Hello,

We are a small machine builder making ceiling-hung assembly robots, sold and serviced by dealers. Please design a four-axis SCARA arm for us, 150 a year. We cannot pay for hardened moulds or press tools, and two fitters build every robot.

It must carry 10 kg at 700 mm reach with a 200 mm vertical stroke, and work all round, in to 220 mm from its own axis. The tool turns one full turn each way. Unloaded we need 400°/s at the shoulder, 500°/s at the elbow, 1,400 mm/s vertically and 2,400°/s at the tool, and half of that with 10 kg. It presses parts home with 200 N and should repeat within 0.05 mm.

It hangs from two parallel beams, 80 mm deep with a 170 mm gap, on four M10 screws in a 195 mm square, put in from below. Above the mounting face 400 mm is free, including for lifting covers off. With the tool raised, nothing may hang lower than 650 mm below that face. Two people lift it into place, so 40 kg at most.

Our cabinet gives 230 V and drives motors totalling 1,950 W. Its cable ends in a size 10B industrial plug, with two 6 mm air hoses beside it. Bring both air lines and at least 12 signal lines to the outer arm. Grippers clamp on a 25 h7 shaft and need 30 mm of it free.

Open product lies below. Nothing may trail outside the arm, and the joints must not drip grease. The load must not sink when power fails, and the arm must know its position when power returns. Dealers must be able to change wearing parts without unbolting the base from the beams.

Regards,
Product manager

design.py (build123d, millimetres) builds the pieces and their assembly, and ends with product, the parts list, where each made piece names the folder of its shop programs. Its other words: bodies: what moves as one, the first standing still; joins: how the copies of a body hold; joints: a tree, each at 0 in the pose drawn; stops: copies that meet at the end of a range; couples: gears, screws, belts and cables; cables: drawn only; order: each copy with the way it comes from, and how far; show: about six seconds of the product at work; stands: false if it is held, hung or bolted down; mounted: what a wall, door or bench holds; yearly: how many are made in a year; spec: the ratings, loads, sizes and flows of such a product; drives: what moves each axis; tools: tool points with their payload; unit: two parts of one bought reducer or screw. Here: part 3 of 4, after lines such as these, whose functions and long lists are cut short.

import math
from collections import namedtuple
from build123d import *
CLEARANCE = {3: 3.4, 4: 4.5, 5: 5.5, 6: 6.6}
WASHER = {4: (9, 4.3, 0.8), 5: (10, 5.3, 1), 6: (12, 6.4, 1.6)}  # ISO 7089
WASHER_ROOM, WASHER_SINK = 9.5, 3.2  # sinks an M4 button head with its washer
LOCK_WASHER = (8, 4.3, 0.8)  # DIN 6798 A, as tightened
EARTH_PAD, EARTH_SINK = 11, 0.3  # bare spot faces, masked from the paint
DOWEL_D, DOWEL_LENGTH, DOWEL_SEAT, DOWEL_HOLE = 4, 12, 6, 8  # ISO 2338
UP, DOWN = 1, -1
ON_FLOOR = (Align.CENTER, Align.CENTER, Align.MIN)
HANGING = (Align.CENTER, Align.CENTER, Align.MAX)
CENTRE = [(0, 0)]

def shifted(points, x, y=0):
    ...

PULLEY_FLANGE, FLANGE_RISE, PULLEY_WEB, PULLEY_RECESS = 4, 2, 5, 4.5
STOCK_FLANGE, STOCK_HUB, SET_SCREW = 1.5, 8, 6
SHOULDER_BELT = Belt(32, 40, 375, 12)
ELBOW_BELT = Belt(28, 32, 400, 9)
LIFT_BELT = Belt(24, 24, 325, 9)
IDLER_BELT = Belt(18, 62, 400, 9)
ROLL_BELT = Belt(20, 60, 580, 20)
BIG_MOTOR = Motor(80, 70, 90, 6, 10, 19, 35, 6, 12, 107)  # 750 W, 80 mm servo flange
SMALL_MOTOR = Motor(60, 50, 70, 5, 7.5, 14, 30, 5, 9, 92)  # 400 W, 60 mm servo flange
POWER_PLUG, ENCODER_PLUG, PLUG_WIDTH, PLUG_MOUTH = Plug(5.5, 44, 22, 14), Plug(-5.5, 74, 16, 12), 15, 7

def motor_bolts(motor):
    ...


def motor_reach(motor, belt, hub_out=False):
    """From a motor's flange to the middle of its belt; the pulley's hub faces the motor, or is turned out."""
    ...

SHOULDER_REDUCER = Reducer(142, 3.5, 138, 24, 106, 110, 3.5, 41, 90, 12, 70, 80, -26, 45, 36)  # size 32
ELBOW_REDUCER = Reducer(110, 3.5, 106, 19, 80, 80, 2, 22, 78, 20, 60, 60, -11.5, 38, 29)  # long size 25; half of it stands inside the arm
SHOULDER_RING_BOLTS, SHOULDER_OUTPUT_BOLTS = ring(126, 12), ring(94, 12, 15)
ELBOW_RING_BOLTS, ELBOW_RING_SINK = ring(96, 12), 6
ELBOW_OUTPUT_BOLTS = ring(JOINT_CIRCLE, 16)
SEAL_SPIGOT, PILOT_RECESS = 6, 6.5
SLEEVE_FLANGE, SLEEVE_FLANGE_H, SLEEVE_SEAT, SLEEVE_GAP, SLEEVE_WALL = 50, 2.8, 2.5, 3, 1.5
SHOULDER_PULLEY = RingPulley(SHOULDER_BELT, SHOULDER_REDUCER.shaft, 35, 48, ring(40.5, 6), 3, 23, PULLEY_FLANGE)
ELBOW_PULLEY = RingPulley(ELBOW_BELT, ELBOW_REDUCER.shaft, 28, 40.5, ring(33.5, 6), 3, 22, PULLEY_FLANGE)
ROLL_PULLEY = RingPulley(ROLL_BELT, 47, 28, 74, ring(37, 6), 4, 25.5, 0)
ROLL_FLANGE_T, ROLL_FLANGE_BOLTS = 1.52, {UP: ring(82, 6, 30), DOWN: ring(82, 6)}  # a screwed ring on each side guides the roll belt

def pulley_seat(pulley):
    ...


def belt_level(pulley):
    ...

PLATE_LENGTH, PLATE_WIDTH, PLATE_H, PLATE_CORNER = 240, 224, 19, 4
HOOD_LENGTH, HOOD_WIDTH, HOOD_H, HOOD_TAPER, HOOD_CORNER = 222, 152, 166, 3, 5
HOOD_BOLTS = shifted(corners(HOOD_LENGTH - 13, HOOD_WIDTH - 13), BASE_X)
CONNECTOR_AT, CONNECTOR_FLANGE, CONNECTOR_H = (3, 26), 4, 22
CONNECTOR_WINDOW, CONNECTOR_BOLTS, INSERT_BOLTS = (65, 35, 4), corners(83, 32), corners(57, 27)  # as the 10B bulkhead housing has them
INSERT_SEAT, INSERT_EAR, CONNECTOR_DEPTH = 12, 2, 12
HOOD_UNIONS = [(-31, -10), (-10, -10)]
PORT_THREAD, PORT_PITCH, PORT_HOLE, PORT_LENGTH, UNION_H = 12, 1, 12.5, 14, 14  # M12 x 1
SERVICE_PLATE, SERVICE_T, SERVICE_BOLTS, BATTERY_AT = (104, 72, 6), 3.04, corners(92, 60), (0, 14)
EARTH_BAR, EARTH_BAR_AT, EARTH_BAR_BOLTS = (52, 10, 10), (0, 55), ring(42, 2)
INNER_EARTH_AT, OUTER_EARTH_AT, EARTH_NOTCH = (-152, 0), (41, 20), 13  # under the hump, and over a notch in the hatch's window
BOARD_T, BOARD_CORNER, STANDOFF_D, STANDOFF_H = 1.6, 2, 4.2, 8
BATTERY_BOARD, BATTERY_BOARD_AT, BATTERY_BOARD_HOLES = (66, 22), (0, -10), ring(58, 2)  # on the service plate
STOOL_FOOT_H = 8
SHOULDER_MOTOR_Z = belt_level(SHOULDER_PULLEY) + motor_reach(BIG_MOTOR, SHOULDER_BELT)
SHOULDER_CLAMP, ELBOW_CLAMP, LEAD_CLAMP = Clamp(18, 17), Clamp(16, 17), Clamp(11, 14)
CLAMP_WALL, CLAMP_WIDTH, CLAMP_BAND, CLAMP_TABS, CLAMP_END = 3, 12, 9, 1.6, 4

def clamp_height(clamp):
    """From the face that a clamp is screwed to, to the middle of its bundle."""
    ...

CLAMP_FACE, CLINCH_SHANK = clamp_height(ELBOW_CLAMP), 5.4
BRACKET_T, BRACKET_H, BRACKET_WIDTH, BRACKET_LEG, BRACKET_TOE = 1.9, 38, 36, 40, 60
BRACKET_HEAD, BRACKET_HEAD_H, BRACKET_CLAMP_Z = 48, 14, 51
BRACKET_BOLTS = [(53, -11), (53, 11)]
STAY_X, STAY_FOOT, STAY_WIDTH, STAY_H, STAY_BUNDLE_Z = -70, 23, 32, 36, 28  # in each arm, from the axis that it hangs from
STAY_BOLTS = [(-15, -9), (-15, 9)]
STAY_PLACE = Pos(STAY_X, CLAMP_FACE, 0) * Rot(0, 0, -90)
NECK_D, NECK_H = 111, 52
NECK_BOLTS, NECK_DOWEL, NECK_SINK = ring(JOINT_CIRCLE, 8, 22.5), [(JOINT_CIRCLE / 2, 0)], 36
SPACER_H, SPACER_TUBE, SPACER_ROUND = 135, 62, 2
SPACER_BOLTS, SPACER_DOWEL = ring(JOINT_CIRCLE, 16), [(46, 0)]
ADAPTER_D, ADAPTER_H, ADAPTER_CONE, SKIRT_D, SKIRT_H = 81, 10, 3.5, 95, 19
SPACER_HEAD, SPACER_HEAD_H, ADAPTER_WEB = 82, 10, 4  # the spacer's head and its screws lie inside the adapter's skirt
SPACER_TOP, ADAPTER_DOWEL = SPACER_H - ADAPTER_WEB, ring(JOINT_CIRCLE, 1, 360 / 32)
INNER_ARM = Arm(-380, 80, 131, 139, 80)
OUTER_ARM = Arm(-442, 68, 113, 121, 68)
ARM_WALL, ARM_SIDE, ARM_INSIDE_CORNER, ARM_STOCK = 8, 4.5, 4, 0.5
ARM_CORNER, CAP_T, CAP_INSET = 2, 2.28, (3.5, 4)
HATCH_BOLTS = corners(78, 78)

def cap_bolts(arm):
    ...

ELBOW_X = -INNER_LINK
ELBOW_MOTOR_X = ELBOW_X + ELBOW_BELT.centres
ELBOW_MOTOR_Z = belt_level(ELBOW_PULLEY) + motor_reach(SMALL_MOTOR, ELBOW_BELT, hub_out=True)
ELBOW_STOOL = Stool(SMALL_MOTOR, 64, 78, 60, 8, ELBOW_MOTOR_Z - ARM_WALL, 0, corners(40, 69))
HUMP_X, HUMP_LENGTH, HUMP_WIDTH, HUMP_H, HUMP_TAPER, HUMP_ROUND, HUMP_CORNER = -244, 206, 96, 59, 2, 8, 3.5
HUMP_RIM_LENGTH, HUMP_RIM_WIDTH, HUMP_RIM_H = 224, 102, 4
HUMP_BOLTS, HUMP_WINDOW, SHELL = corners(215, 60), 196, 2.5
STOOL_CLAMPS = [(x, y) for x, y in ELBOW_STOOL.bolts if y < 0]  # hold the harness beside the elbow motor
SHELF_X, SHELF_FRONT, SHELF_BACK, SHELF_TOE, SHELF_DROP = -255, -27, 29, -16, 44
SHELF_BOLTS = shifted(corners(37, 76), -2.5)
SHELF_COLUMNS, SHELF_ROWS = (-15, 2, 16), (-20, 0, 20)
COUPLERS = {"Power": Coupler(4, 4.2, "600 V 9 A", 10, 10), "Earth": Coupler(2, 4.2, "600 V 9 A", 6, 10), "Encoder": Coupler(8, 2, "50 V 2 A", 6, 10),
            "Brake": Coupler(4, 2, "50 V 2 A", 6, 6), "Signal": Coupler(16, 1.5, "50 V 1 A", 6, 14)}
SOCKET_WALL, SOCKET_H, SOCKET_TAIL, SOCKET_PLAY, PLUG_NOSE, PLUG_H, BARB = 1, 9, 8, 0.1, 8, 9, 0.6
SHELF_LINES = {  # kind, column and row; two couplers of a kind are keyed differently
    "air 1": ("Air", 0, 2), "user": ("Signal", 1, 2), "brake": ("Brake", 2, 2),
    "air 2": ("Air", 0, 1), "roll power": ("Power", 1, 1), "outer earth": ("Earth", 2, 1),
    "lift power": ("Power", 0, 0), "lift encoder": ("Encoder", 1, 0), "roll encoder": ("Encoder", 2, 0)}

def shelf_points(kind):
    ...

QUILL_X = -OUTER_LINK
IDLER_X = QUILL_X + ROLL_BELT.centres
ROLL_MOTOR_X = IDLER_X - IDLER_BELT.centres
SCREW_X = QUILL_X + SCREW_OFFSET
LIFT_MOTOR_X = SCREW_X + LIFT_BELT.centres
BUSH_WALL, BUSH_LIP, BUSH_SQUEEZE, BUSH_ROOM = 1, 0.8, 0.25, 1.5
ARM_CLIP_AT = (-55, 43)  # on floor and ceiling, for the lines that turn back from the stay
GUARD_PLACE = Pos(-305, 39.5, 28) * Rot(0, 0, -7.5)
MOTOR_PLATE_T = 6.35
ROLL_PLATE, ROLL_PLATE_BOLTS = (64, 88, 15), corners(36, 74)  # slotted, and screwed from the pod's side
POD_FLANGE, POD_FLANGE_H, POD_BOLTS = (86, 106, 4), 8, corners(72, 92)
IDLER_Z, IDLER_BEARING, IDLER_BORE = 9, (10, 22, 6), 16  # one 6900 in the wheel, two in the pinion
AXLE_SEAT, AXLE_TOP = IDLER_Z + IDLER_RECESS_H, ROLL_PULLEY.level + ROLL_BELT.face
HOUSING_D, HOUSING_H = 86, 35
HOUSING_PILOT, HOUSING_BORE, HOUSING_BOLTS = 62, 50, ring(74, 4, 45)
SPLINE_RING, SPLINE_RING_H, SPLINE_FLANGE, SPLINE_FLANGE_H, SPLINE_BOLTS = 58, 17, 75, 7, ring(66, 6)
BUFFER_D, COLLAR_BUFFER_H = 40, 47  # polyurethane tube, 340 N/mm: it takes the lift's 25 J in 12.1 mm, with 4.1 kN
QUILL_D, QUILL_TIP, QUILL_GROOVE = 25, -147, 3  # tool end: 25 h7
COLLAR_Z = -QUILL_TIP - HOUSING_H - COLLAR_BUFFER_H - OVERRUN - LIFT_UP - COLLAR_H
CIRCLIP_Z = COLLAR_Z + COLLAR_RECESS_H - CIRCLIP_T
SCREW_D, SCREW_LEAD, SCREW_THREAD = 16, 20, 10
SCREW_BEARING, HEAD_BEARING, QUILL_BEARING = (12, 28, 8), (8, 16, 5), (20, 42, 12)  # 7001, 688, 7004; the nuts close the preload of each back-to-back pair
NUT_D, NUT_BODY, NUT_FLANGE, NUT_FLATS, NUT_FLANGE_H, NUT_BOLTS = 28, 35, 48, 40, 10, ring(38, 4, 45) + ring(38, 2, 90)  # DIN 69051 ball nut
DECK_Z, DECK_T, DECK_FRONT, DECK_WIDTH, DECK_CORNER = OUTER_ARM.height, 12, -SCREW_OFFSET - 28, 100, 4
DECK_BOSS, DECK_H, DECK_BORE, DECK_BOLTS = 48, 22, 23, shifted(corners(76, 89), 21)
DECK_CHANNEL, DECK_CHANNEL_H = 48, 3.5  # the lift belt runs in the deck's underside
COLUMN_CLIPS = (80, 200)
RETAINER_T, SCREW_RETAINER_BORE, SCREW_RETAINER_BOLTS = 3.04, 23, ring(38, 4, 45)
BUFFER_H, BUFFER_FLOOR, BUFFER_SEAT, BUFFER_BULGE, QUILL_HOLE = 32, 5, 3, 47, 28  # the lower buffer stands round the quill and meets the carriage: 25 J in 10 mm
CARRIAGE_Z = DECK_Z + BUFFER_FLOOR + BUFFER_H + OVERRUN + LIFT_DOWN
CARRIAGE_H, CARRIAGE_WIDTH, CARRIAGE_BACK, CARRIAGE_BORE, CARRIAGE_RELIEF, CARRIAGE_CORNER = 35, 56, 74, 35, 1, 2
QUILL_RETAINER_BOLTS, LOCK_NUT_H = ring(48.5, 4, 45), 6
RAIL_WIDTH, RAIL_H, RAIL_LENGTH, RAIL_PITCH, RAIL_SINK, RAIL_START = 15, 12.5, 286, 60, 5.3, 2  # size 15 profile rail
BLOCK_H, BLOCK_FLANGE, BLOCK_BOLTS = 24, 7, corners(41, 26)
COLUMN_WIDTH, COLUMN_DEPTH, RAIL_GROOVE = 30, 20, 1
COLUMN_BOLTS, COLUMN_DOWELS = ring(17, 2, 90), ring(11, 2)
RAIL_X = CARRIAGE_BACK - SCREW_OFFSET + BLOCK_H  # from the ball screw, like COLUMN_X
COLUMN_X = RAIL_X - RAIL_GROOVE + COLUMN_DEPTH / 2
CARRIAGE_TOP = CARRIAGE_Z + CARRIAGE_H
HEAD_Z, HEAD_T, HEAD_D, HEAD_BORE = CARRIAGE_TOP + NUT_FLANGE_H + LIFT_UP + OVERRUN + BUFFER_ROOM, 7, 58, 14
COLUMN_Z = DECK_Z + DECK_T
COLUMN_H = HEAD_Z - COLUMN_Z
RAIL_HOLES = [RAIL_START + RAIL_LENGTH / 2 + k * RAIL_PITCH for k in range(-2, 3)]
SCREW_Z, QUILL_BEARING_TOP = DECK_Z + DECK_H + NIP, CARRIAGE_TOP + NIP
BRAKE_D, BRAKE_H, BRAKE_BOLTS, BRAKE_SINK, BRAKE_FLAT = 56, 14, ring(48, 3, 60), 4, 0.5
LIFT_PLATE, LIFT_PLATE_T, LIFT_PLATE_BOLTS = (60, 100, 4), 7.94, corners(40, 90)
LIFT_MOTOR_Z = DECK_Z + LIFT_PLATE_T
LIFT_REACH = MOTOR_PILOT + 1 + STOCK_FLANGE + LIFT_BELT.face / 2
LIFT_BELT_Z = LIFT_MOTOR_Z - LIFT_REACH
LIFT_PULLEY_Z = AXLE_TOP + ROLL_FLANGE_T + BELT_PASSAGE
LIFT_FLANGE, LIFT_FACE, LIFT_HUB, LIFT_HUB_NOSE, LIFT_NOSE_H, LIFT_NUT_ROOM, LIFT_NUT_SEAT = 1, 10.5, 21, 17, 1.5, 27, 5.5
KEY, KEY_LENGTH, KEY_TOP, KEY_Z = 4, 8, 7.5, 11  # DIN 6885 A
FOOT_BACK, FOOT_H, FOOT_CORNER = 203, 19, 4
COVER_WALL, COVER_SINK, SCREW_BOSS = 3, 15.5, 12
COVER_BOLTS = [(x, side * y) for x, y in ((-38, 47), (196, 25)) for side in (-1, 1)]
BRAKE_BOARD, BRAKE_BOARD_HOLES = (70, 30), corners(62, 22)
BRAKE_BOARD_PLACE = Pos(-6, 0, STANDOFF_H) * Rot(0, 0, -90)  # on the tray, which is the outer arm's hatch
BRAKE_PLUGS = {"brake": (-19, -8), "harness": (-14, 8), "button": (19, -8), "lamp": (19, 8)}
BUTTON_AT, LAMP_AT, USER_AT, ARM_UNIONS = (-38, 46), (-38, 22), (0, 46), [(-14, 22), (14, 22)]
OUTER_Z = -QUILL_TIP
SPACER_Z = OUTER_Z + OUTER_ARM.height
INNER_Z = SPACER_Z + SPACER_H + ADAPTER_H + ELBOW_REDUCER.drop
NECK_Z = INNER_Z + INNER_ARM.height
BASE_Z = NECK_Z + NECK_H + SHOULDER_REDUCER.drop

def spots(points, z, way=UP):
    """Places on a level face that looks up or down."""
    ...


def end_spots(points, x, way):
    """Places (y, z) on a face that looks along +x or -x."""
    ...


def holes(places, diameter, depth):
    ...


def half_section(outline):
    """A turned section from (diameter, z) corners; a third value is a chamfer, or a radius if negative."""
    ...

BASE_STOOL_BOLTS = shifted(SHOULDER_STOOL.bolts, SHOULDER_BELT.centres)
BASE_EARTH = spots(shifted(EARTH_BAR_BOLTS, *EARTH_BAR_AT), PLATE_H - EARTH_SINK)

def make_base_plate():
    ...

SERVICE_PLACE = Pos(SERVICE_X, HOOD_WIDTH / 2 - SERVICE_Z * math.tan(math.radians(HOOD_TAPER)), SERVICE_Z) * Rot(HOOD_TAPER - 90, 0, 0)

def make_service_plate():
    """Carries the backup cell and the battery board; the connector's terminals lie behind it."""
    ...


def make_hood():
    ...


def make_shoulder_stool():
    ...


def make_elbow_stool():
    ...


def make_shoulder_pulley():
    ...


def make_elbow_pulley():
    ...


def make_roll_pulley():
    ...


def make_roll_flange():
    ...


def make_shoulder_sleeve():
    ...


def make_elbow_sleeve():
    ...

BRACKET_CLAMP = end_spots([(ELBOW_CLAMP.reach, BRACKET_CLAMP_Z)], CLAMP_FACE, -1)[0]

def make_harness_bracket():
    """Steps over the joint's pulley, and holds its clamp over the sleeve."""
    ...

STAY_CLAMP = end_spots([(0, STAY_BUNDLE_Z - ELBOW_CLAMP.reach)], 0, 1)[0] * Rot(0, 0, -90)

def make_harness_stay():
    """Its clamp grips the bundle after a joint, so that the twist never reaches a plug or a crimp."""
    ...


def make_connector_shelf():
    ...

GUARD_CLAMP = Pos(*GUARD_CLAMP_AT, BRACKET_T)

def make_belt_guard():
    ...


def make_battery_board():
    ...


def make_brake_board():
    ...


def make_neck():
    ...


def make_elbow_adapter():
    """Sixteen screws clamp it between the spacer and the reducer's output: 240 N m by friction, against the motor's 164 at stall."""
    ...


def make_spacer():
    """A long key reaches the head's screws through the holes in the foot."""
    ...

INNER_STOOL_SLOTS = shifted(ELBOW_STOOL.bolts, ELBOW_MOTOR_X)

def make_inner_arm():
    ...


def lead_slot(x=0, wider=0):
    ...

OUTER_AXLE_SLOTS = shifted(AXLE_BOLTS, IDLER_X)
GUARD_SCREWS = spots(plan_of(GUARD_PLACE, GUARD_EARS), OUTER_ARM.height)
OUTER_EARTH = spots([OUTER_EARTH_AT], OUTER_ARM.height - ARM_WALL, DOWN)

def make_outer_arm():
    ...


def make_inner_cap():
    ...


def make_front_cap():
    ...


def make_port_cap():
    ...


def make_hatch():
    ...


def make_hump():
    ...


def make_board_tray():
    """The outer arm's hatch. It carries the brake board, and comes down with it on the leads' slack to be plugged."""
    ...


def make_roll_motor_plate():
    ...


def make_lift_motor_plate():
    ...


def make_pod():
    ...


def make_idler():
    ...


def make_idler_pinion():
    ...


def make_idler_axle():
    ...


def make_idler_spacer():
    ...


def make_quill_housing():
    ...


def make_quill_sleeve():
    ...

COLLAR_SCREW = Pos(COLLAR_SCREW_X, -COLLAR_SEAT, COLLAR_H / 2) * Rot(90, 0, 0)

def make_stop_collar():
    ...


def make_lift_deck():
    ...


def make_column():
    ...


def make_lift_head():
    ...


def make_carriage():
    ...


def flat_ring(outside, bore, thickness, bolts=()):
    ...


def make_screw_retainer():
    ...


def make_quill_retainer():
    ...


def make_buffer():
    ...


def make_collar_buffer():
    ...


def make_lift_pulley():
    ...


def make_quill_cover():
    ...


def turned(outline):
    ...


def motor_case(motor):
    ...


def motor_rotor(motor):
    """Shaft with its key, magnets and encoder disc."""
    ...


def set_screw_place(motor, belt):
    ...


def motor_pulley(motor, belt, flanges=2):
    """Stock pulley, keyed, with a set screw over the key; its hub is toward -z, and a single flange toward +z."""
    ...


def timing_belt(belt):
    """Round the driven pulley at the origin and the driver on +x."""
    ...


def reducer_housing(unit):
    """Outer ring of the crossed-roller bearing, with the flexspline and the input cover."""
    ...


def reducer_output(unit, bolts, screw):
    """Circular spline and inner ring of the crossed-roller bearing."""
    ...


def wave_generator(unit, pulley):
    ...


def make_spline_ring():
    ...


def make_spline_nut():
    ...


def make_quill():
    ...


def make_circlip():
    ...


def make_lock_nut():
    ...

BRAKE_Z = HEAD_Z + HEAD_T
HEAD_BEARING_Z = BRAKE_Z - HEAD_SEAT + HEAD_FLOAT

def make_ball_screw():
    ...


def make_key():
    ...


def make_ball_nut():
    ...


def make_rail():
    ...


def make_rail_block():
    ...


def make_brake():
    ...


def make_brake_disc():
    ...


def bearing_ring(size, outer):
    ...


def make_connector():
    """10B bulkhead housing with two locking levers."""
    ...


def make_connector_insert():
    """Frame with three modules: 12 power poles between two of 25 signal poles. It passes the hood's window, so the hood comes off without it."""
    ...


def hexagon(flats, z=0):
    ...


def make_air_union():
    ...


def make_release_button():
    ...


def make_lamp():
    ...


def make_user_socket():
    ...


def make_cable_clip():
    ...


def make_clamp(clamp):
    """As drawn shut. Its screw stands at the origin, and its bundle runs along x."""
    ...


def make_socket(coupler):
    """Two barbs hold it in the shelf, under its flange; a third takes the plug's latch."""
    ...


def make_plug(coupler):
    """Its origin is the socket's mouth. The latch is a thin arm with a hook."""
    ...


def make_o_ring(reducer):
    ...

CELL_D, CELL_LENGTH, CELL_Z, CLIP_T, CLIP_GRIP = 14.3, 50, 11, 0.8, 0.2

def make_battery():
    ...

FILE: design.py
def make_battery_clip():
    with BuildPart() as clip:
        with BuildSketch(Plane.YZ):
            Rectangle(9, CELL_Z, align=(Align.CENTER, Align.MIN))
            with Locations((0, CELL_Z)):
                Circle(CELL_D / 2 - CLIP_GRIP + CLIP_T)
                Circle(CELL_D / 2 - CLIP_GRIP, mode=Mode.SUBTRACT)
                Rectangle(CELL_D - 1.5, CELL_D, align=(Align.CENTER, Align.MIN), mode=Mode.SUBTRACT)
            with Locations((0, CLIP_T)):
                Rectangle(9 - 2 * CLIP_T, CELL_Z, align=(Align.CENTER, Align.MIN), mode=Mode.SUBTRACT)
        extrude(amount=10, both=True)
        holes(spots(CENTRE, CLIP_T), CLEARANCE[3], CLIP_T)
    return clip.part


LUG_T, LUG_REACH, LUG_BARREL, LUG_CRANK = 0.8, 14, 2.2, 0.4


def make_earth_lug():
    with BuildPart() as lug:
        Cylinder(4.5, LUG_T, align=ON_FLOOR)
        with Locations((4, 0, LUG_CRANK)):
            Box(LUG_REACH - 4, 4, LUG_T, align=(Align.MIN, Align.CENTER, Align.MIN))
        with Locations(Pos(LUG_REACH, 0, LUG_CRANK + LUG_BARREL) * Rot(0, 90, 0)):
            Cylinder(LUG_BARREL, 7, align=HANGING)
        holes(spots(CENTRE, LUG_T), 4.3, LUG_T)
    return lug.part


def make_earth_bar():
    length, width, height = EARTH_BAR
    with BuildPart() as bar:
        Box(length, width, LUG_T, align=ON_FLOOR)
        Box(length - 20, width - 2, height, align=ON_FLOOR)
        with Locations((0, 0, height)), GridLocations(3.8, 1, 8, 1):
            Cylinder(1.2, height / 2, align=HANGING, mode=Mode.SUBTRACT)
        holes(spots(EARTH_BAR_BOLTS, LUG_T), 4.3, LUG_T)
    return bar.part


def make_nut(size, flats, height):
    with BuildPart() as nut:
        extrude(hexagon(flats), height)
        holes(spots(CENTRE, height), size, height)
    return nut.part


def make_clinch_nut():
    return turned([(4, -0.9), (CLINCH_SHANK, -0.9), (CLINCH_SHANK, 0), (7.9, 0), (7.9, 2), (4, 2)])


def make_cable_bush():
    """A split oval rubber liner with a lip, for the slot that a motor's cables pass."""
    with BuildPart() as bush:
        extrude(lead_slot(wider=BUSH_SQUEEZE), -ARM_WALL + BUSH_WALL)
        extrude(lead_slot(wider=BUSH_LIP), BUSH_WALL)
        extrude(lead_slot(wider=-BUSH_WALL), ARM_WALL, both=True, mode=Mode.SUBTRACT)
    return bush.part


def make_dowel():
    return turned([(0, 0), (DOWEL_D, 0, 0.4), (DOWEL_D, DOWEL_LENGTH, 0.4), (0, DOWEL_LENGTH)])


SCREW_HEADS = {"ISO4762": {3: (5.5, 3, 2.5), 4: (7, 4, 3), 5: (8.5, 5, 4), 6: (10, 6, 5)},
               "ISO7380": {3: (5.7, 1.65, 2), 4: (7.6, 2.2, 2.5), 5: (9.5, 2.75, 3), 6: (10.5, 3.3, 4)},
               "ISO10642": {3: (6.72, 1.86, 2)}, "ISO4026": {4: (4, 0, 2)}}  # diameter, height, key


def make_screw(standard, size, length):
    d, h, key = SCREW_HEADS[standard][size]
    head = {"ISO4762": [(size, 0), (d, 0), (d, h, 0.1 * h), (0, h)],
            "ISO7380": [(size, 0), (d, 0), (d, 0.15 * h), (0.8 * d, 0.65 * h), (0.45 * d, h), (0, h)],
            "ISO10642": [(size, -h), (d, 0), (0, 0)], "ISO4026": [(size, 0), (0, 0)]}[standard]
    with BuildPart() as screw:
        revolve(half_section([(0, -length), (size, -length, 0.12 * size), *head]), Axis.Z)
        extrude(hexagon(key, head[-1][1]), -0.4 * size, mode=Mode.SUBTRACT)
    return screw.part


# ================================================================ places
BASE, INNER, OUTER = Pos(0, 0, BASE_Z), Pos(0, 0, INNER_Z), Pos(ELBOW_X, 0, OUTER_Z)
FLIP = Rot(0, 180, 0)
DECK_TOP = BASE * Pos(0, 0, PLATE_H)
HOOD_TOP = DECK_TOP * Pos(0, 0, HOOD_H)
CONNECTOR = HOOD_TOP * Pos(*CONNECTOR_AT)
SERVICE = DECK_TOP * SERVICE_PLACE
BATTERY = SERVICE * Pos(*BATTERY_AT) * FLIP
BASE_BOARD = SERVICE * Pos(*BATTERY_BOARD_AT, SERVICE_T) * FLIP * Pos(0, 0, STANDOFF_H)
BAR = DECK_TOP * Pos(*EARTH_BAR_AT, -EARTH_SINK)
BASE_BRACKET = DECK_TOP * Rot(0, 0, 180)
NECK = Pos(0, 0, NECK_Z)
ELBOW = INNER * Pos(ELBOW_X, 0, 0)
ELBOW_BRACKET = ELBOW * Pos(0, 0, ARM_WALL)
HUMP = INNER * Pos(HUMP_X, 0, INNER_ARM.height)
SPACER = Pos(ELBOW_X, 0, SPACER_Z)
ADAPTER = SPACER * Pos(0, 0, SPACER_H)
QUILL_AXIS, SCREW_AXIS, IDLER_AXIS, POD_AXIS = (OUTER * Pos(x, 0, 0) for x in (QUILL_X, SCREW_X, IDLER_X, ROLL_MOTOR_X))
COVER = QUILL_AXIS * Pos(0, 0, OUTER_ARM.height)
QUILL = QUILL_AXIS * Pos(0, 0, QUILL_TIP)
CARRIAGE = QUILL_AXIS * Pos(0, 0, CARRIAGE_Z)
DECK, HEAD, BRAKE = (SCREW_AXIS * Pos(0, 0, z) for z in (DECK_Z, HEAD_Z, BRAKE_Z))
COLUMN = SCREW_AXIS * Pos(COLUMN_X, 0, COLUMN_Z)
BLOCK = SCREW_AXIS * Pos(RAIL_X, 0, CARRIAGE_Z + CARRIAGE_H / 2)
STAYS = [arm * Pos(0, 0, ARM_WALL) * STAY_PLACE for arm in (INNER, OUTER)]
STOOL = INNER * Pos(ELBOW_MOTOR_X, 0, ARM_WALL)
SHELF = INNER * Pos(SHELF_X, 0, INNER_ARM.height)
GUARD = OUTER * GUARD_PLACE
SHEET_CLAMPS = [BASE_BRACKET * BRACKET_CLAMP, STAYS[0] * STAY_CLAMP, ELBOW_BRACKET * BRACKET_CLAMP, STAYS[1] * STAY_CLAMP, GUARD * GUARD_CLAMP]
CLAMPS = SHEET_CLAMPS + [STOOL * place for place in spots(STOOL_CLAMPS, ELBOW_STOOL.height)]
ARM_BOARD = OUTER * BRAKE_BOARD_PLACE
IDLER_BELT_Z = IDLER_Z + PULLEY_FLANGE + IDLER_BELT.face / 2
ROLL_FLANGES = {UP: QUILL_AXIS * Pos(0, 0, AXLE_TOP), DOWN: QUILL_AXIS * Pos(0, 0, ROLL_PULLEY.level) * Rot(180, 0, 30)}

SHOULDER_MOTOR = BASE * Pos(SHOULDER_BELT.centres, 0, SHOULDER_MOTOR_Z) * FLIP
ELBOW_MOTOR = INNER * Pos(ELBOW_MOTOR_X, 0, ELBOW_MOTOR_Z) * FLIP
LIFT_MOTOR = OUTER * Pos(LIFT_MOTOR_X, 0, LIFT_MOTOR_Z) * FLIP
ROLL_MOTOR = POD_AXIS * Pos(0, 0, -MOTOR_PLATE_T)
SMALL_MOTORS = [ELBOW_MOTOR, LIFT_MOTOR, ROLL_MOTOR]
SHOULDER_PINION = SHOULDER_MOTOR * Pos(0, 0, motor_reach(BIG_MOTOR, SHOULDER_BELT))
ELBOW_PINION = ELBOW_MOTOR * Pos(0, 0, motor_reach(SMALL_MOTOR, ELBOW_BELT, hub_out=True)) * Rot(180, 0, 0)
LIFT_PINION = LIFT_MOTOR * Pos(0, 0, LIFT_REACH) * Rot(180, 0, 0)
ROLL_PINION = POD_AXIS * Pos(0, 0, IDLER_BELT_Z)

IDLER_BEARINGS = [IDLER_AXIS * Pos(0, 0, z) for z in (AXLE_SEAT, AXLE_TOP - 2 * IDLER_BEARING[2], AXLE_TOP - IDLER_BEARING[2])]
SCREW_BEARINGS = [SCREW_AXIS * Pos(0, 0, SCREW_Z - k * SCREW_BEARING[2]) for k in (2, 1)]
QUILL_BEARINGS = [QUILL_AXIS * Pos(0, 0, QUILL_BEARING_TOP - k * QUILL_BEARING[2]) for k in (2, 1)]
TOP_BEARING = SCREW_AXIS * Pos(0, 0, HEAD_BEARING_Z)
SCREW_RETAINER, QUILL_RETAINER = SCREW_AXIS * Pos(0, 0, SCREW_Z), QUILL_AXIS * Pos(0, 0, QUILL_BEARING_TOP)

LUGS = [INNER * Pos(*INNER_EARTH_AT, ARM_WALL - EARTH_SINK), OUTER * OUTER_EARTH[0] * Pos(0, 0, -EARTH_SINK) * Rot(0, 0, -90)]
EARTH_POINTS = [place * Pos(0, 0, LUG_T) for place in [BASE * pad for pad in BASE_EARTH] + LUGS]
CABLE_CLIPS = [*[OUTER * place for place in spots([ARM_CLIP_AT], ARM_WALL) + spots([ARM_CLIP_AT], OUTER_ARM.height - ARM_WALL, DOWN)],
               *[COLUMN * Pos(0, COLUMN_WIDTH / 2, z) * Rot(-90, 0, 90) for z in COLUMN_CLIPS]]
BUSHES = [POD_AXIS * Pos(0, 0, ARM_WALL), OUTER * Pos(LIFT_MOTOR_X, 0, DECK_Z) * FLIP]


def on(frame, places):
    return [frame * place for place in places]


def cap_place(frame, arm, way):
    return frame * Location(Plane((arm.back if way > 0 else arm.front, 0, 0), x_dir=(0, way, 0), z_dir=(way, 0, 0)))


INNER_CAPS = [cap_place(INNER, INNER_ARM, way) for way in (-1, 1)]
FRONT_CAP, PORT_CAP = (cap_place(OUTER, OUTER_ARM, way) for way in (-1, 1))
PORTS = on(PORT_CAP, spots([BUTTON_AT, LAMP_AT, USER_AT, *ARM_UNIONS], CAP_T))
DOWELS = [*on(NECK, spots(NECK_DOWEL, -DOWEL_SEAT)), *on(SPACER, spots(SPACER_DOWEL, -DOWEL_SEAT)),
          *on(ADAPTER, spots(ADAPTER_DOWEL, -ADAPTER_WEB - DOWEL_SEAT)), *on(COLUMN, spots(COLUMN_DOWELS, -DOWEL_SEAT))]


def shelf_places(kind, z=0):
    return on(SHELF, spots(shelf_points(kind), BRACKET_T + z))


PANEL_NUTS = [port * Pos(0, 0, -CAP_T - 6) for port in PORTS] + shelf_places("Air", -BRACKET_T - 6)
CLINCH_NUTS = [place for stay in STAYS for place in on(stay, spots(STAY_BOLTS, BRACKET_T))] + [clamp * Pos(0, 0, -BRACKET_T) * FLIP for clamp in SHEET_CLAMPS]


def pulley_screws(frame, pulley):
    return on(frame, spots(pulley.bolts, pulley.level + pulley_seat(pulley) + PULLEY_WEB))


def motor_screws(frame, motor):
    return on(frame, spots(motor_bolts(motor), -motor.flange, DOWN))


CAP, BUTTON, SUNK, GRUB = "ISO4762", "ISO7380", "ISO10642", "ISO4026"
SCREWS = {  # standard, size, length, places
    "Shoulder ring screw": (CAP, 5, 25, on(BASE, spots(SHOULDER_RING_BOLTS, PLATE_H - 5.5))),
    "Shoulder pulley screw": (CAP, 3, 10, pulley_screws(BASE, SHOULDER_PULLEY)),
    "Shoulder motor screw": (CAP, 6, 20, motor_screws(SHOULDER_MOTOR, BIG_MOTOR)),
    "Shoulder stool screw": (CAP, 5, 20, on(DECK_TOP, spots(BASE_STOOL_BOLTS, STOOL_FOOT_H))),
    "Set screw": (GRUB, 4, SET_SCREW, [SHOULDER_PINION * set_screw_place(BIG_MOTOR, SHOULDER_BELT)]
                  + [place * set_screw_place(SMALL_MOTOR, ELBOW_BELT) for place in (ELBOW_PINION, LIFT_PINION, ROLL_PINION)]),
    "Bracket screw": (CAP, 4, 8, on(BASE_BRACKET, spots(BRACKET_BOLTS, BRACKET_T)) + on(ELBOW_BRACKET, spots(BRACKET_BOLTS, BRACKET_T))),
    "Clamp screw": (CAP, 4, 8, [clamp * Pos(0, 0, CLAMP_TABS) for clamp in CLAMPS]),
    "Shelf screw": (CAP, 4, 8, on(SHELF, spots(SHELF_BOLTS, BRACKET_T))),
    "Guard screw": (SUNK, 3, 10, on(OUTER, GUARD_SCREWS)),
    "Earth screw": (CAP, 4, 8, [place * Pos(0, 0, LOCK_WASHER[2]) for place in EARTH_POINTS]),
    "Service screw": (BUTTON, 3, 8, on(SERVICE, spots(SERVICE_BOLTS, SERVICE_T))),
    "Clip screw": (BUTTON, 3, 4, on(BATTERY, spots(CENTRE, CLIP_T))),
    "Board screw": (BUTTON, 3, 6, on(BASE_BOARD, spots(BATTERY_BOARD_HOLES, BOARD_T)) + on(ARM_BOARD, spots(BRAKE_BOARD_HOLES, BOARD_T))),
    "Connector screw": (CAP, 4, 10, on(CONNECTOR, spots(CONNECTOR_BOLTS, CONNECTOR_FLANGE))),
    "Insert screw": (CAP, 3, 8, on(CONNECTOR, spots(INSERT_BOLTS, INSERT_SEAT + INSERT_EAR))),
    "Hood screw": (CAP, 4, 25, on(BASE, spots(HOOD_BOLTS, 4.5, DOWN))),
    "Neck screw": (CAP, 5, 25, on(NECK, spots(SHOULDER_OUTPUT_BOLTS, NECK_SINK, DOWN))),
    "Inner arm screw": (CAP, 6, 20, on(NECK, spots(NECK_BOLTS, -ARM_WALL, DOWN))),
    "Elbow ring screw": (CAP, 4, 20, on(ELBOW, spots(ELBOW_RING_BOLTS, ELBOW_RING_SINK - ELBOW_REDUCER.ring_h, DOWN))),
    "Elbow pulley screw": (CAP, 3, 10, pulley_screws(ELBOW, ELBOW_PULLEY)),
    "Elbow motor screw": (CAP, 5, 16, motor_screws(ELBOW_MOTOR, SMALL_MOTOR)),
    "Elbow stool screw": (BUTTON, 4, 16, on(INNER, spots(INNER_STOOL_SLOTS, WASHER_SINK, DOWN))),
    "Hump screw": (SUNK, 3, 10, on(HUMP, spots(HUMP_BOLTS, HUMP_RIM_H))),
    "Inner cap screw": (BUTTON, 3, 10, [place for cap in INNER_CAPS for place in on(cap, spots(cap_bolts(INNER_ARM), CAP_T))]),
    "Hatch screw": (SUNK, 3, 8, on(INNER, spots(HATCH_BOLTS, 0, DOWN)) + on(OUTER, spots(HATCH_BOLTS, 0, DOWN))),
    "Elbow output screw": (CAP, 4, 35, on(SPACER, spots(ELBOW_OUTPUT_BOLTS, SPACER_TOP - SPACER_HEAD_H, DOWN))),
    "Outer arm screw": (CAP, 5, 20, on(SPACER, spots(SPACER_BOLTS, -ARM_WALL, DOWN))),
    "Outer cap screw": (BUTTON, 3, 10, [place for cap in (FRONT_CAP, PORT_CAP) for place in on(cap, spots(cap_bolts(OUTER_ARM), CAP_T))]),
    "Stay screw": (CAP, 4, 8, [place for stay in STAYS for place in on(stay, spots(STAY_BOLTS, 4.5 - ARM_WALL, DOWN))]),
    "Roll motor screw": (CAP, 5, 14, motor_screws(ROLL_MOTOR, SMALL_MOTOR)),
    "Roll plate screw": (CAP, 4, 14, on(ROLL_MOTOR, spots(ROLL_PLATE_BOLTS, 0, DOWN))),
    "Pod screw": (CAP, 4, 10, on(POD_AXIS, spots(POD_BOLTS, 4.5 - POD_FLANGE_H, DOWN))),
    "Axle screw": (BUTTON, 4, 10, on(OUTER, spots(OUTER_AXLE_SLOTS, WASHER_SINK, DOWN))),
    "Idler screw": (BUTTON, 6, 12, on(IDLER_AXIS, spots(CENTRE, AXLE_TOP))),
    "Housing screw": (CAP, 5, 20, on(QUILL_AXIS, spots(HOUSING_BOLTS, ARM_WALL))),
    "Spline screw": (CAP, 4, 20, on(QUILL_AXIS, spots(SPLINE_BOLTS, 4.5 - HOUSING_H, DOWN))),
    "Roll pulley screw": (CAP, 4, 12, pulley_screws(QUILL_AXIS, ROLL_PULLEY)),
    "Roll flange screw": (BUTTON, 3, 8, [place for flange in ROLL_FLANGES.values() for place in on(flange, spots(ROLL_FLANGE_BOLTS[UP], ROLL_FLANGE_T))]),
    "Collar screw": (CAP, 5, 20, [QUILL * Pos(0, 0, COLLAR_Z) * COLLAR_SCREW]),
    "Deck screw": (CAP, 4, 20, on(DECK, spots(DECK_BOLTS, DECK_T))),
    "Column screw": (CAP, 6, 20, on(COLUMN, spots(COLUMN_BOLTS, DECK_CHANNEL_H - DECK_T, DOWN))),
    "Rail screw": (CAP, 4, 16, on(COLUMN, end_spots([(0, z) for z in RAIL_HOLES], RAIL_X - COLUMN_X - RAIL_H + RAIL_SINK, -1))),
    "Block screw": (CAP, 4, 16, on(BLOCK, end_spots(BLOCK_BOLTS, BLOCK_FLANGE - BLOCK_H, 1))),
    "Deck retainer screw": (SUNK, 3, 10, on(SCREW_RETAINER, spots(SCREW_RETAINER_BOLTS, RETAINER_T))),
    "Quill retainer screw": (CAP, 3, 10, on(QUILL_RETAINER, spots(QUILL_RETAINER_BOLTS, RETAINER_T))),
    "Ball nut screw": (BUTTON, 5, 20, on(SCREW_AXIS, spots(NUT_BOLTS, CARRIAGE_TOP + NUT_FLANGE_H))),
    "Head screw": (CAP, 5, 16, on(COLUMN, spots(COLUMN_BOLTS, COLUMN_H + HEAD_T))),
    "Brake screw": (CAP, 3, 16, on(BRAKE, spots(BRAKE_BOLTS, BRAKE_H - BRAKE_SINK))),
    "Lift motor screw": (CAP, 5, 14, motor_screws(LIFT_MOTOR, SMALL_MOTOR)),
    "Lift plate screw": (CAP, 4, 16, on(OUTER, spots(shifted(LIFT_PLATE_BOLTS, LIFT_MOTOR_X), LIFT_MOTOR_Z))),
    "Cover screw": (CAP, 4, 10, on(COVER, spots(COVER_BOLTS, FOOT_H - COVER_SINK))),
}
WASHERS = {f"{name} washer": f"{name} screw" for name in ("Shoulder stool", "Elbow stool", "Roll motor", "Roll plate", "Axle", "Idler", "Lift motor")}


def placed(piece, places):
    return [place * piece for place in places]


def screws(name):
    standard, size, length, places = SCREWS[name]
    rise = WASHER[size][2] if name in WASHERS.values() else 0
    return placed(make_screw(standard, size, length), [place * Pos(0, 0, rise) for place in places])


def washers(name):
    _, size, _, places = SCREWS[WASHERS[name]]
    return placed(flat_ring(*WASHER[size]), places)


def sockets(kind):
    return placed(make_socket(COUPLERS[kind]), shelf_places(kind))


def plugs(kind):
    return placed(make_plug(COUPLERS[kind]), shelf_places(kind, SOCKET_H))


def sleeve_place(frame, reducer):
    return frame * Pos(0, 0, SEAL_SPIGOT - SLEEVE_SEAT - reducer.drop)


if __name__ == "__main__":
    assembly = Compound(children=[
        BASE * make_base_plate(),  # Base plate-1
        DECK_TOP * make_hood(),  # Hood-1
        SERVICE * make_service_plate(),  # Service plate-1
        CONNECTOR * make_connector(),  # Connector-1
        CONNECTOR * make_connector_insert(),  # Connector insert-1
        *placed(make_air_union(), on(HOOD_TOP, spots(HOOD_UNIONS, 0)) + PORTS[3:] + shelf_places("Air")),  # Air union
        BASE * reducer_housing(SHOULDER_REDUCER),  # Shoulder reducer housing-1
        BASE * reducer_output(SHOULDER_REDUCER, SHOULDER_OUTPUT_BOLTS, 5),  # Shoulder reducer output-1
        BASE * wave_generator(SHOULDER_REDUCER, SHOULDER_PULLEY),  # Shoulder wave generator-1
        BASE * Pos(0, 0, SHOULDER_PULLEY.level) * make_shoulder_pulley(),  # Shoulder pulley-1
        DECK_TOP * Pos(SHOULDER_BELT.centres, 0, 0) * make_shoulder_stool(),  # Shoulder stool-1
        SHOULDER_MOTOR * motor_case(BIG_MOTOR),  # Motor 750 W-1
        SHOULDER_MOTOR * motor_rotor(BIG_MOTOR),  # Rotor 750 W-1
        SHOULDER_PINION * motor_pulley(BIG_MOTOR, SHOULDER_BELT),  # Motor pulley 32T-1
        BASE * Pos(0, 0, belt_level(SHOULDER_PULLEY)) * timing_belt(SHOULDER_BELT),  # Shoulder belt-1
        *placed(make_harness_bracket(), [BASE_BRACKET, ELBOW_BRACKET]),  # Harness bracket
        *placed(make_harness_stay(), STAYS),  # Harness stay
        *placed(make_clamp(SHOULDER_CLAMP), CLAMPS[:2]),  # Shoulder clamp
        *placed(make_clamp(ELBOW_CLAMP), CLAMPS[2:4] + CLAMPS[5:]),  # Elbow clamp
        CLAMPS[4] * make_clamp(LEAD_CLAMP),  # Lead clamp-1
        GUARD * make_belt_guard(),  # Belt guard-1
        SHELF * make_connector_shelf(),  # Connector shelf-1
        *sockets("Power"),  # Power socket
        *plugs("Power"),  # Power plug
        *sockets("Earth"),  # Earth socket
        *plugs("Earth"),  # Earth plug
        *sockets("Encoder"),  # Encoder socket
        *plugs("Encoder"),  # Encoder plug
        *sockets("Brake"),  # Brake socket
        *plugs("Brake"),  # Brake plug
        *sockets("Signal"),  # Signal socket
        *plugs("Signal"),  # Signal plug
        *placed(make_cable_clip(), CABLE_CLIPS),  # Cable clip
        BASE_BOARD * make_battery_board(),  # Battery board-1
        BATTERY * make_battery_clip(),  # Battery clip-1
        BATTERY * Pos(0, 0, CELL_Z) * Rot(0, 90, 0) * make_battery(),  # Battery-1
        BAR * make_earth_bar(),  # Earth bar-1
        *placed(make_earth_lug(), LUGS),  # Earth lug
        *placed(flat_ring(*LOCK_WASHER), EARTH_POINTS),  # Lock washer
        NECK * make_neck(),  # Neck-1
        NECK * Pos(0, 0, NECK_H + SEAL_SPIGOT / 2) * make_o_ring(SHOULDER_REDUCER),  # Shoulder O-ring-1
        sleeve_place(BASE, SHOULDER_REDUCER) * make_shoulder_sleeve(),  # Shoulder sleeve-1
        INNER * make_inner_arm(),  # Inner arm-1
        *placed(make_inner_cap(), INNER_CAPS),  # Inner cap
        INNER * make_hatch(),  # Hatch-1
        HUMP * make_hump(),  # Hump-1
        ELBOW * reducer_housing(ELBOW_REDUCER),  # Elbow reducer housing-1
        ELBOW * reducer_output(ELBOW_REDUCER, ELBOW_OUTPUT_BOLTS, 4),  # Elbow reducer output-1
        ELBOW * wave_generator(ELBOW_REDUCER, ELBOW_PULLEY),  # Elbow wave generator-1
        ELBOW * Pos(0, 0, ELBOW_PULLEY.level) * make_elbow_pulley(),  # Elbow pulley-1
        STOOL * make_elbow_stool(),  # Elbow stool-1
        *placed(motor_case(SMALL_MOTOR), SMALL_MOTORS),  # Motor 400 W
        *placed(motor_rotor(SMALL_MOTOR), SMALL_MOTORS),  # Rotor 400 W
        ELBOW_PINION * motor_pulley(SMALL_MOTOR, ELBOW_BELT),  # Motor pulley 28T-1
        ELBOW * Pos(0, 0, belt_level(ELBOW_PULLEY)) * timing_belt(ELBOW_BELT),  # Elbow belt-1
        ADAPTER * make_elbow_adapter(),  # Elbow adapter-1
        ADAPTER * Pos(0, 0, ADAPTER_H + SEAL_SPIGOT / 2) * make_o_ring(ELBOW_REDUCER),  # Elbow O-ring-1
        sleeve_place(ELBOW, ELBOW_REDUCER) * make_elbow_sleeve(),  # Elbow sleeve-1
        SPACER * make_spacer(),  # Spacer-1
        OUTER * make_outer_arm(),  # Outer arm-1
        FRONT_CAP * make_front_cap(),  # Front cap-1
        PORT_CAP * make_port_cap(),  # Port cap-1
        PORTS[0] * make_release_button(),  # Brake release button-1
        PORTS[1] * make_lamp(),  # Lamp-1
        PORTS[2] * make_user_socket(),  # User socket-1
        *placed(make_nut(PORT_THREAD, 18, 6), PANEL_NUTS),  # Panel nut
        OUTER * make_board_tray(),  # Board tray-1
        *placed(flat_ring(STANDOFF_D, 3, STANDOFF_H), on(BASE_BOARD, spots(BATTERY_BOARD_HOLES, -STANDOFF_H)) + on(ARM_BOARD, spots(BRAKE_BOARD_HOLES, -STANDOFF_H))),  # Standoff
        *placed(make_clinch_nut(), CLINCH_NUTS),  # Clinch nut
        *placed(make_cable_bush(), BUSHES),  # Cable bush
        ARM_BOARD * make_brake_board(),  # Brake board-1
        ROLL_MOTOR * make_roll_motor_plate(),  # Roll motor plate-1
        ROLL_PINION * motor_pulley(SMALL_MOTOR, IDLER_BELT),  # Motor pulley 18T-1
        POD_AXIS * make_pod(),  # Pod-1
        IDLER_AXIS * make_idler_axle(),  # Idler axle-1
        IDLER_AXIS * Pos(0, 0, IDLER_Z) * make_idler(),  # Idler-1
        IDLER_AXIS * Pos(0, 0, ROLL_PULLEY.level) * make_idler_pinion(),  # Idler pinion-1
        *placed(bearing_ring(IDLER_BEARING, False), IDLER_BEARINGS),  # Idler bearing inner
        *placed(bearing_ring(IDLER_BEARING, True), IDLER_BEARINGS),  # Idler bearing outer
        IDLER_BEARINGS[0] * Pos(0, 0, IDLER_BEARING[2]) * make_idler_spacer(),  # Idler spacer-1
        IDLER_AXIS * Pos(0, 0, IDLER_BELT_Z) * Rot(0, 0, 180) * timing_belt(IDLER_BELT),  # Idler belt-1
        QUILL_AXIS * Pos(0, 0, belt_level(ROLL_PULLEY)) * timing_belt(ROLL_BELT),  # Roll belt-1
        QUILL_AXIS * make_quill_housing(),  # Quill housing-1
        QUILL_AXIS * Pos(0, 0, -HOUSING_H) * make_quill_sleeve(),  # Quill sleeve-1
        QUILL_AXIS * Pos(0, 0, -HOUSING_H - COLLAR_BUFFER_H) * make_collar_buffer(),  # Collar buffer-1
        QUILL_AXIS * make_spline_ring(),  # Spline ring-1
        QUILL_AXIS * make_spline_nut(),  # Spline nut-1
        QUILL_AXIS * Pos(0, 0, ROLL_PULLEY.level) * make_roll_pulley(),  # Roll pulley-1
        *placed(make_roll_flange(), ROLL_FLANGES.values()),  # Roll flange
        QUILL * make_quill(),  # Quill-1
        QUILL * Pos(0, 0, COLLAR_Z) * make_stop_collar(),  # Stop collar-1
        QUILL * Pos(0, 0, CIRCLIP_Z) * Rot(0, 0, 225) * make_circlip(),  # Circlip-1
        QUILL_RETAINER * make_lock_nut(),  # Lock nut-1
        DECK * make_lift_deck(),  # Lift deck-1
        COLUMN * make_column(),  # Column-1
        SCREW_AXIS * Pos(RAIL_X, 0, COLUMN_Z + RAIL_START) * make_rail(),  # Rail-1
        BLOCK * make_rail_block(),  # Rail block-1
        CARRIAGE * make_carriage(),  # Carriage-1
        *placed(bearing_ring(QUILL_BEARING, False), QUILL_BEARINGS),  # Quill bearing inner
        *placed(bearing_ring(QUILL_BEARING, True), QUILL_BEARINGS),  # Quill bearing outer
        QUILL_RETAINER * make_quill_retainer(),  # Quill retainer-1
        SCREW_AXIS * Pos(0, 0, SCREW_Z) * make_ball_screw(),  # Ball screw-1
        SCREW_AXIS * Pos(0, 0, CARRIAGE_TOP) * make_ball_nut(),  # Ball nut-1
        *placed(bearing_ring(SCREW_BEARING, False), SCREW_BEARINGS),  # Deck bearing inner
        *placed(bearing_ring(SCREW_BEARING, True), SCREW_BEARINGS),  # Deck bearing outer
        SCREW_RETAINER * make_screw_retainer(),  # Screw retainer-1
        QUILL_AXIS * Pos(0, 0, DECK_Z + BUFFER_FLOOR) * make_buffer(),  # Buffer-1
        SCREW_AXIS * Pos(0, 0, LIFT_PULLEY_Z + KEY_Z) * make_key(),  # Key-1
        SCREW_AXIS * Pos(0, 0, LIFT_PULLEY_Z) * make_lift_pulley(),  # Lift pulley-1
        SCREW_AXIS * Pos(0, 0, LIFT_PULLEY_Z + LIFT_NUT_SEAT - 5) * make_nut(SCREW_THREAD, 16, 5),  # Pulley nut-1
        HEAD * make_lift_head(),  # Lift head-1
        TOP_BEARING * bearing_ring(HEAD_BEARING, False),  # Head bearing inner-1
        TOP_BEARING * bearing_ring(HEAD_BEARING, True),  # Head bearing outer-1
        BRAKE * make_brake(),  # Brake-1
        BRAKE * make_brake_disc(),  # Brake disc-1
        OUTER * Pos(LIFT_MOTOR_X, 0, DECK_Z) * make_lift_motor_plate(),  # Lift motor plate-1
        LIFT_PINION * motor_pulley(SMALL_MOTOR, LIFT_BELT, flanges=1),  # Motor pulley 24T-1
        SCREW_AXIS * Pos(0, 0, LIFT_BELT_Z) * timing_belt(LIFT_BELT),  # Lift belt-1
        COVER * make_quill_cover(),  # Quill cover-1
        *placed(make_dowel(), DOWELS),  # Dowel
        *washers("Shoulder stool washer"),  # Shoulder stool washer
        *washers("Elbow stool washer"),  # Elbow stool washer
        *washers("Roll motor washer"),  # Roll motor washer
        *washers("Roll plate washer"),  # Roll plate washer
        *washers("Axle washer"),  # Axle washer
        *washers("Idler washer"),  # Idler washer
        *washers("Lift motor washer"),  # Lift motor washer
        *screws("Shoulder ring screw"),  # Shoulder ring screw
        *screws("Shoulder pulley screw"),  # Shoulder pulley screw
        *screws("Shoulder motor screw"),  # Shoulder motor screw
        *screws("Shoulder stool screw"),  # Shoulder stool screw
        *screws("Set screw"),  # Set screw
        *screws("Bracket screw"),  # Bracket screw
        *screws("Clamp screw"),  # Clamp screw
        *screws("Shelf screw"),  # Shelf screw
        *screws("Guard screw"),  # Guard screw
        *screws("Earth screw"),  # Earth screw
        *screws("Service screw"),  # Service screw
        *screws("Clip screw"),  # Clip screw
        *screws("Board screw"),  # Board screw
        *screws("Connector screw"),  # Connector screw
        *screws("Insert screw"),  # Insert screw
        *screws("Hood screw"),  # Hood screw
        *screws("Neck screw"),  # Neck screw
        *screws("Inner arm screw"),  # Inner arm screw
        *screws("Elbow ring screw"),  # Elbow ring screw
        *screws("Elbow pulley screw"),  # Elbow pulley screw
        *screws("Elbow motor screw"),  # Elbow motor screw
        *screws("Elbow stool screw"),  # Elbow stool screw
        *screws("Hump screw"),  # Hump screw
        *screws("Inner cap screw"),  # Inner cap screw
        *screws("Hatch screw"),  # Hatch screw
        *screws("Elbow output screw"),  # Elbow output screw
        *screws("Outer arm screw"),  # Outer arm screw
        *screws("Outer cap screw"),  # Outer cap screw
        *screws("Stay screw"),  # Stay screw
        *screws("Roll motor screw"),  # Roll motor screw
        *screws("Roll plate screw"),  # Roll plate screw
        *screws("Pod screw"),  # Pod screw
        *screws("Axle screw"),  # Axle screw
        *screws("Idler screw"),  # Idler screw
        *screws("Housing screw"),  # Housing screw
        *screws("Spline screw"),  # Spline screw
        *screws("Roll pulley screw"),  # Roll pulley screw
        *screws("Roll flange screw"),  # Roll flange screw
        *screws("Collar screw"),  # Collar screw
        *screws("Deck screw"),  # Deck screw
        *screws("Column screw"),  # Column screw
        *screws("Rail screw"),  # Rail screw
        *screws("Block screw"),  # Block screw
        *screws("Deck retainer screw"),  # Deck retainer screw
        *screws("Quill retainer screw"),  # Quill retainer screw
        *screws("Ball nut screw"),  # Ball nut screw
        *screws("Head screw"),  # Head screw
        *screws("Brake screw"),  # Brake screw
        *screws("Lift motor screw"),  # Lift motor screw
        *screws("Lift plate screw"),  # Lift plate screw
        *screws("Cover screw"),  # Cover screw
    ])


# ================================================================ harness
def way(frame, points, radius):
    """Points and directions along straight runs that are joined by arcs."""
    points = [(frame * Pos(*p)).position for p in points]
    runs = [(b - a).normalized() for a, b in zip(points, points[1:])]
    nodes = [(points[0], runs[0])]
    for corner, before, after in zip(points[1:], runs, runs[1:]):
        half = math.radians(before.get_angle(after)) / 2
        middle = corner + (after - before).normalized() * radius * (1 / math.cos(half) - 1)
        reach = radius * math.tan(half)
        nodes += [(corner - before * reach, before), (middle, (before + after).normalized()), (corner + after * reach, after)]
    nodes.append((points[-1], runs[-1]))
    return [node for node, last in zip(nodes, [None] + nodes) if last is None or (node[0] - last[0]).length > 1]


def beside(nodes, offset):
    """One line of a bundle: it keeps its place beside the bundle's middle through every bend."""
    offset, line = Vector(offset), []
    for (point, heading), (_, last) in zip(nodes, nodes[:1] + nodes):
        if last.cross(heading).length > 1e-6:
            offset = offset.rotate(Axis((0, 0, 0), last.cross(heading)), last.get_angle(heading))
        line.append((point + offset, heading))
    return line


def backward(nodes):
    return [(point, -heading) for point, heading in reversed(nodes)]


def socket(frame, motor, plug):
    """The mouth of a motor's power or encoder plug, which faces the flange."""
    return (frame * Pos(plug.across, motor.square / 2 + PLUG_MOUTH, -plug.back)).position


def cable(diameter, finish, *stretches):
    return {"d": diameter, "finish": finish,
            "through": [[body, [round(v, 2) for v in point], [round(v, 4) for v in heading]] for body, nodes in stretches for point, heading in nodes]}


WORLD, BEND, BUNDLE_BEND = Pos(0, 0, 0), 19, 29
POWER, SIGNAL, CONTROL, AIR, EARTH = "orange plastic", "black rubber", "grey plastic", "blue plastic", "#9acd32 plastic"
Lead = namedtuple("Lead", "d finish shoulder elbow")  # its places in the two bundles, packed tight by their clamps, seen from above

LEADS = {
    "elbow power": Lead(5.5, POWER, (1.2, 7), None), "elbow encoder": Lead(4.5, SIGNAL, (-3.8, 6.7), None), "inner earth": Lead(3, EARTH, (5.8, 6), None),
    "lift power": Lead(5.5, POWER, (-5.4, -4.7), (2.8, -5.4)), "lift encoder": Lead(4.5, SIGNAL, (-7.6, -0.2), (-2.1, -6.2)),
    "roll power": Lead(5.5, POWER, (0.5, -1.2), (-1.1, -0.1)), "roll encoder": Lead(4.5, SIGNAL, (-3.8, 2.2), (-5.6, -3.4)),
    "brake": Lead(4, CONTROL, (3.3, 2.8), (-6, 3.2)), "user": Lead(5, CONTROL, (7.4, 0.7), (-2.3, 5.8)), "outer earth": Lead(3, EARTH, (-0.1, 3), (-7.3, 0)),
    "air 1": Lead(6, AIR, (5.3, -4.4), (3.1, 4.9)), "air 2": Lead(6, AIR, (-0.1, -6.9), (5.8, -0.4))}
GUARD_BUNDLE = {"lift power": (-2.8, -2.3), "lift encoder": (-3.1, 2.7), "roll power": (2.7, -2.3), "roll encoder": (3.1, 2.7), "brake coil": (0, 4.8)}  # across and up

TERMINALS = BASE_Z + PLATE_H + HOOD_H - CONNECTOR_DEPTH
PORT_END = OUTER_ARM.back + CAP_T - PORT_LENGTH
BUNDLE_Z, STAY_END, OFF_AXIS = ARM_WALL + STAY_BUNDLE_Z, STAY_X - 10, clamp_height(SHOULDER_CLAMP) - CLAMP_FACE
STOOL_Y, STOOL_Z, STOOL_END = STOOL_CLAMPS[0][1] - ELBOW_CLAMP.reach, ELBOW_MOTOR_Z + CLAMP_FACE, ELBOW_MOTOR_X - 28
SHOULDER_DROP = way(DECK_TOP, [(OFF_AXIS, 0, BRACKET_CLAMP_Z + 12), (OFF_AXIS, 0, BRACKET_CLAMP_Z - 10)], BEND)
SHOULDER_EXIT = way(INNER, [(0, -OFF_AXIS, INNER_ARM.height), (0, -OFF_AXIS, BUNDLE_Z), (STAY_END, -OFF_AXIS, BUNDLE_Z)], BUNDLE_BEND)
STOOL_RUN = way(INNER, [(STOOL_END, STOOL_Y, STOOL_Z), (-146, STOOL_Y, STOOL_Z), (-116, -18, BUNDLE_Z + 6)], BUNDLE_BEND)
ELBOW_EXIT = way(OUTER, [(0, 0, OUTER_ARM.height + 10), (0, 0, BUNDLE_Z), (STAY_END, 0, BUNDLE_Z)], BUNDLE_BEND)
UNDER_SHELF, OVER_SHELF = (56, 48, 42), (119, 125, 131)  # the lines' levels, by row and by column


def lead(name, *stretches):
    return cable(LEADS[name].d, LEADS[name].finish, *stretches)


def terminal(x, y):
    return [(Vector(CONNECTOR_AT[0] + x, CONNECTOR_AT[1] + y, TERMINALS), Vector(0, 0, -1))]


def to_inner_arm(name, start=None):
    """From the connector through the shoulder and its two clamps."""
    at = LEADS[name].shoulder
    return [("base", (start or terminal(*at)) + beside(SHOULDER_DROP, at)), ("inner arm", beside(SHOULDER_EXIT, at))]


def shelf_mouth(name, side):
    """Where a line enters its socket or union from below, or leaves its plug or union above."""
    kind, column, row = SHELF_LINES[name]
    below, above = (PORT_LENGTH, UNION_H) if kind == "Air" else (SOCKET_TAIL, SOCKET_H + PLUG_H)
    return SHELF_X + SHELF_COLUMNS[column], SHELF_ROWS[row], INNER_ARM.height + BRACKET_T + (above if side == UP else -below)


def to_shelf(name, start=None):
    """On through the clamps on the elbow's stool, and up into the shelf."""
    (a, b), (x, y, z) = LEADS[name].elbow, shelf_mouth(name, DOWN)
    rise = [(STOOL_END, STOOL_Y - a, STOOL_Z - b), (x + 4, STOOL_Y - a, STOOL_Z - b), (x, y, UNDER_SHELF[SHELF_LINES[name][2]]), (x, y, z)]
    return lead(name, *to_inner_arm(name, start), ("inner arm", backward(beside(STOOL_RUN, (0, -a, -b))) + way(INNER, rise, 3 * LEADS[name].d)[1:]))


def from_shelf(name, onward):
    """Over from the shelf, through the elbow and its two clamps, and onward in the outer arm."""
    (a, b), (x, y, z), level = LEADS[name].elbow, shelf_mouth(name, UP), OVER_SHELF[SHELF_LINES[name][1]]
    arch = way(INNER, [(x, y, z), (x, y, level), (ELBOW_X + a, b, level), (ELBOW_X + a, b, ARM_WALL + BRACKET_CLAMP_Z - 10)], BEND)
    return lead(name, ("inner arm", arch), ("outer arm", beside(ELBOW_EXIT, (a, b)) + onward))


def into_plug(plug, start_x, level):
    """Along an arm at that level, and square into a motor's plug."""
    return way(WORLD, [(start_x, plug.Y, level), (plug.X, plug.Y, level), tuple(plug)], BEND - 2)


def elbow_lead(name, which, level):
    return lead(name, *to_inner_arm(name), ("inner arm", into_plug(socket(ELBOW_MOTOR, SMALL_MOTOR, which), -145, INNER_Z + level)))


def in_guard(name, x):
    """A line's place in the bundle that the guard's clamp holds, in the outer arm's coordinates."""
    across, up = GUARD_BUNDLE[name]
    return tuple((GUARD_PLACE * GUARD_CLAMP * Pos(x, across - LEAD_CLAMP.reach, clamp_height(LEAD_CLAMP) + up)).position)


def to_guard(name):
    """From the outer arm's stay into the guard and through its clamp."""
    a, b = LEADS[name].elbow
    return way(OUTER, [(STAY_END, b, BUNDLE_Z - a), (STAY_END - 20 + b / 2, b, BUNDLE_Z - a), in_guard(name, 18 + b / 2), in_guard(name, -8)], BEND - 2)[1:]


def lift_lead(name, which, level):
    return from_shelf(name, to_guard(name) + into_plug(socket(LIFT_MOTOR, SMALL_MOTOR, which), ELBOW_X - 200, OUTER_Z + level))


def roll_lead(name, which, level):
    """Along the guard's far side, down behind its apron, and into the pod."""
    x, y, z = (OUTER.inverse() * Pos(socket(ROLL_MOTOR, SMALL_MOTOR, which))).position
    return from_shelf(name, to_guard(name) + way(OUTER, [(-210, 49, level), (x, 49, level), (x, y, -4), (x, y, z)], BEND - 2))


def turned_back(name, level, x, *onward):
    """From the outer arm's stay round into a clip at that level, back along the wall to x, and onward."""
    (a, b), clip, front = LEADS[name].elbow, (*ARM_CLIP_AT, level), STAY_END - 22
    turn = way(OUTER, [(STAY_END, b, BUNDLE_Z - a), (front, b, BUNDLE_Z - a), (front, *clip[1:]), clip], BEND - 1)
    return from_shelf(name, turn[1:] + way(OUTER, [clip, (x, *clip[1:]), *onward], 3 * LEADS[name].d)[1:])


def to_port(name, level, at, x):
    return turned_back(name, level, x, (x + 14, *at), (PORT_END, *at))


def shoulder_lead(which, y, level, run):
    plug = socket(SHOULDER_MOTOR, BIG_MOTOR, which)
    drop = plug.X - run
    return "base", terminal(16, y) + way(WORLD, [(drop, plug.Y, level + 24), (drop, plug.Y, level), (plug.X, plug.Y, level), tuple(plug)], BEND + 1)


def from_union(at):
    return [((HOOD_TOP * Pos(*at, -PORT_LENGTH)).position, Vector(0, 0, -1))]


def board_plug(name):
    """A plug of the brake board, in the outer arm's coordinates."""
    return tuple((BRAKE_BOARD_PLACE * Pos(*BRAKE_PLUGS[name], BOARD_T)).position)


def panel_lead(name, at, level):
    x, y, z = board_plug(name)
    return "outer arm", way(OUTER, [(x, y, z), (x, y, level), (x + 12, y - 12, level)], 10) + way(OUTER, [(48, *at), (PORT_END, *at)], 10)


def brake_supply():
    x, y, z = board_plug("harness")
    return turned_back("brake", 52, x - 24, (x, y, 52), (x, y, z))
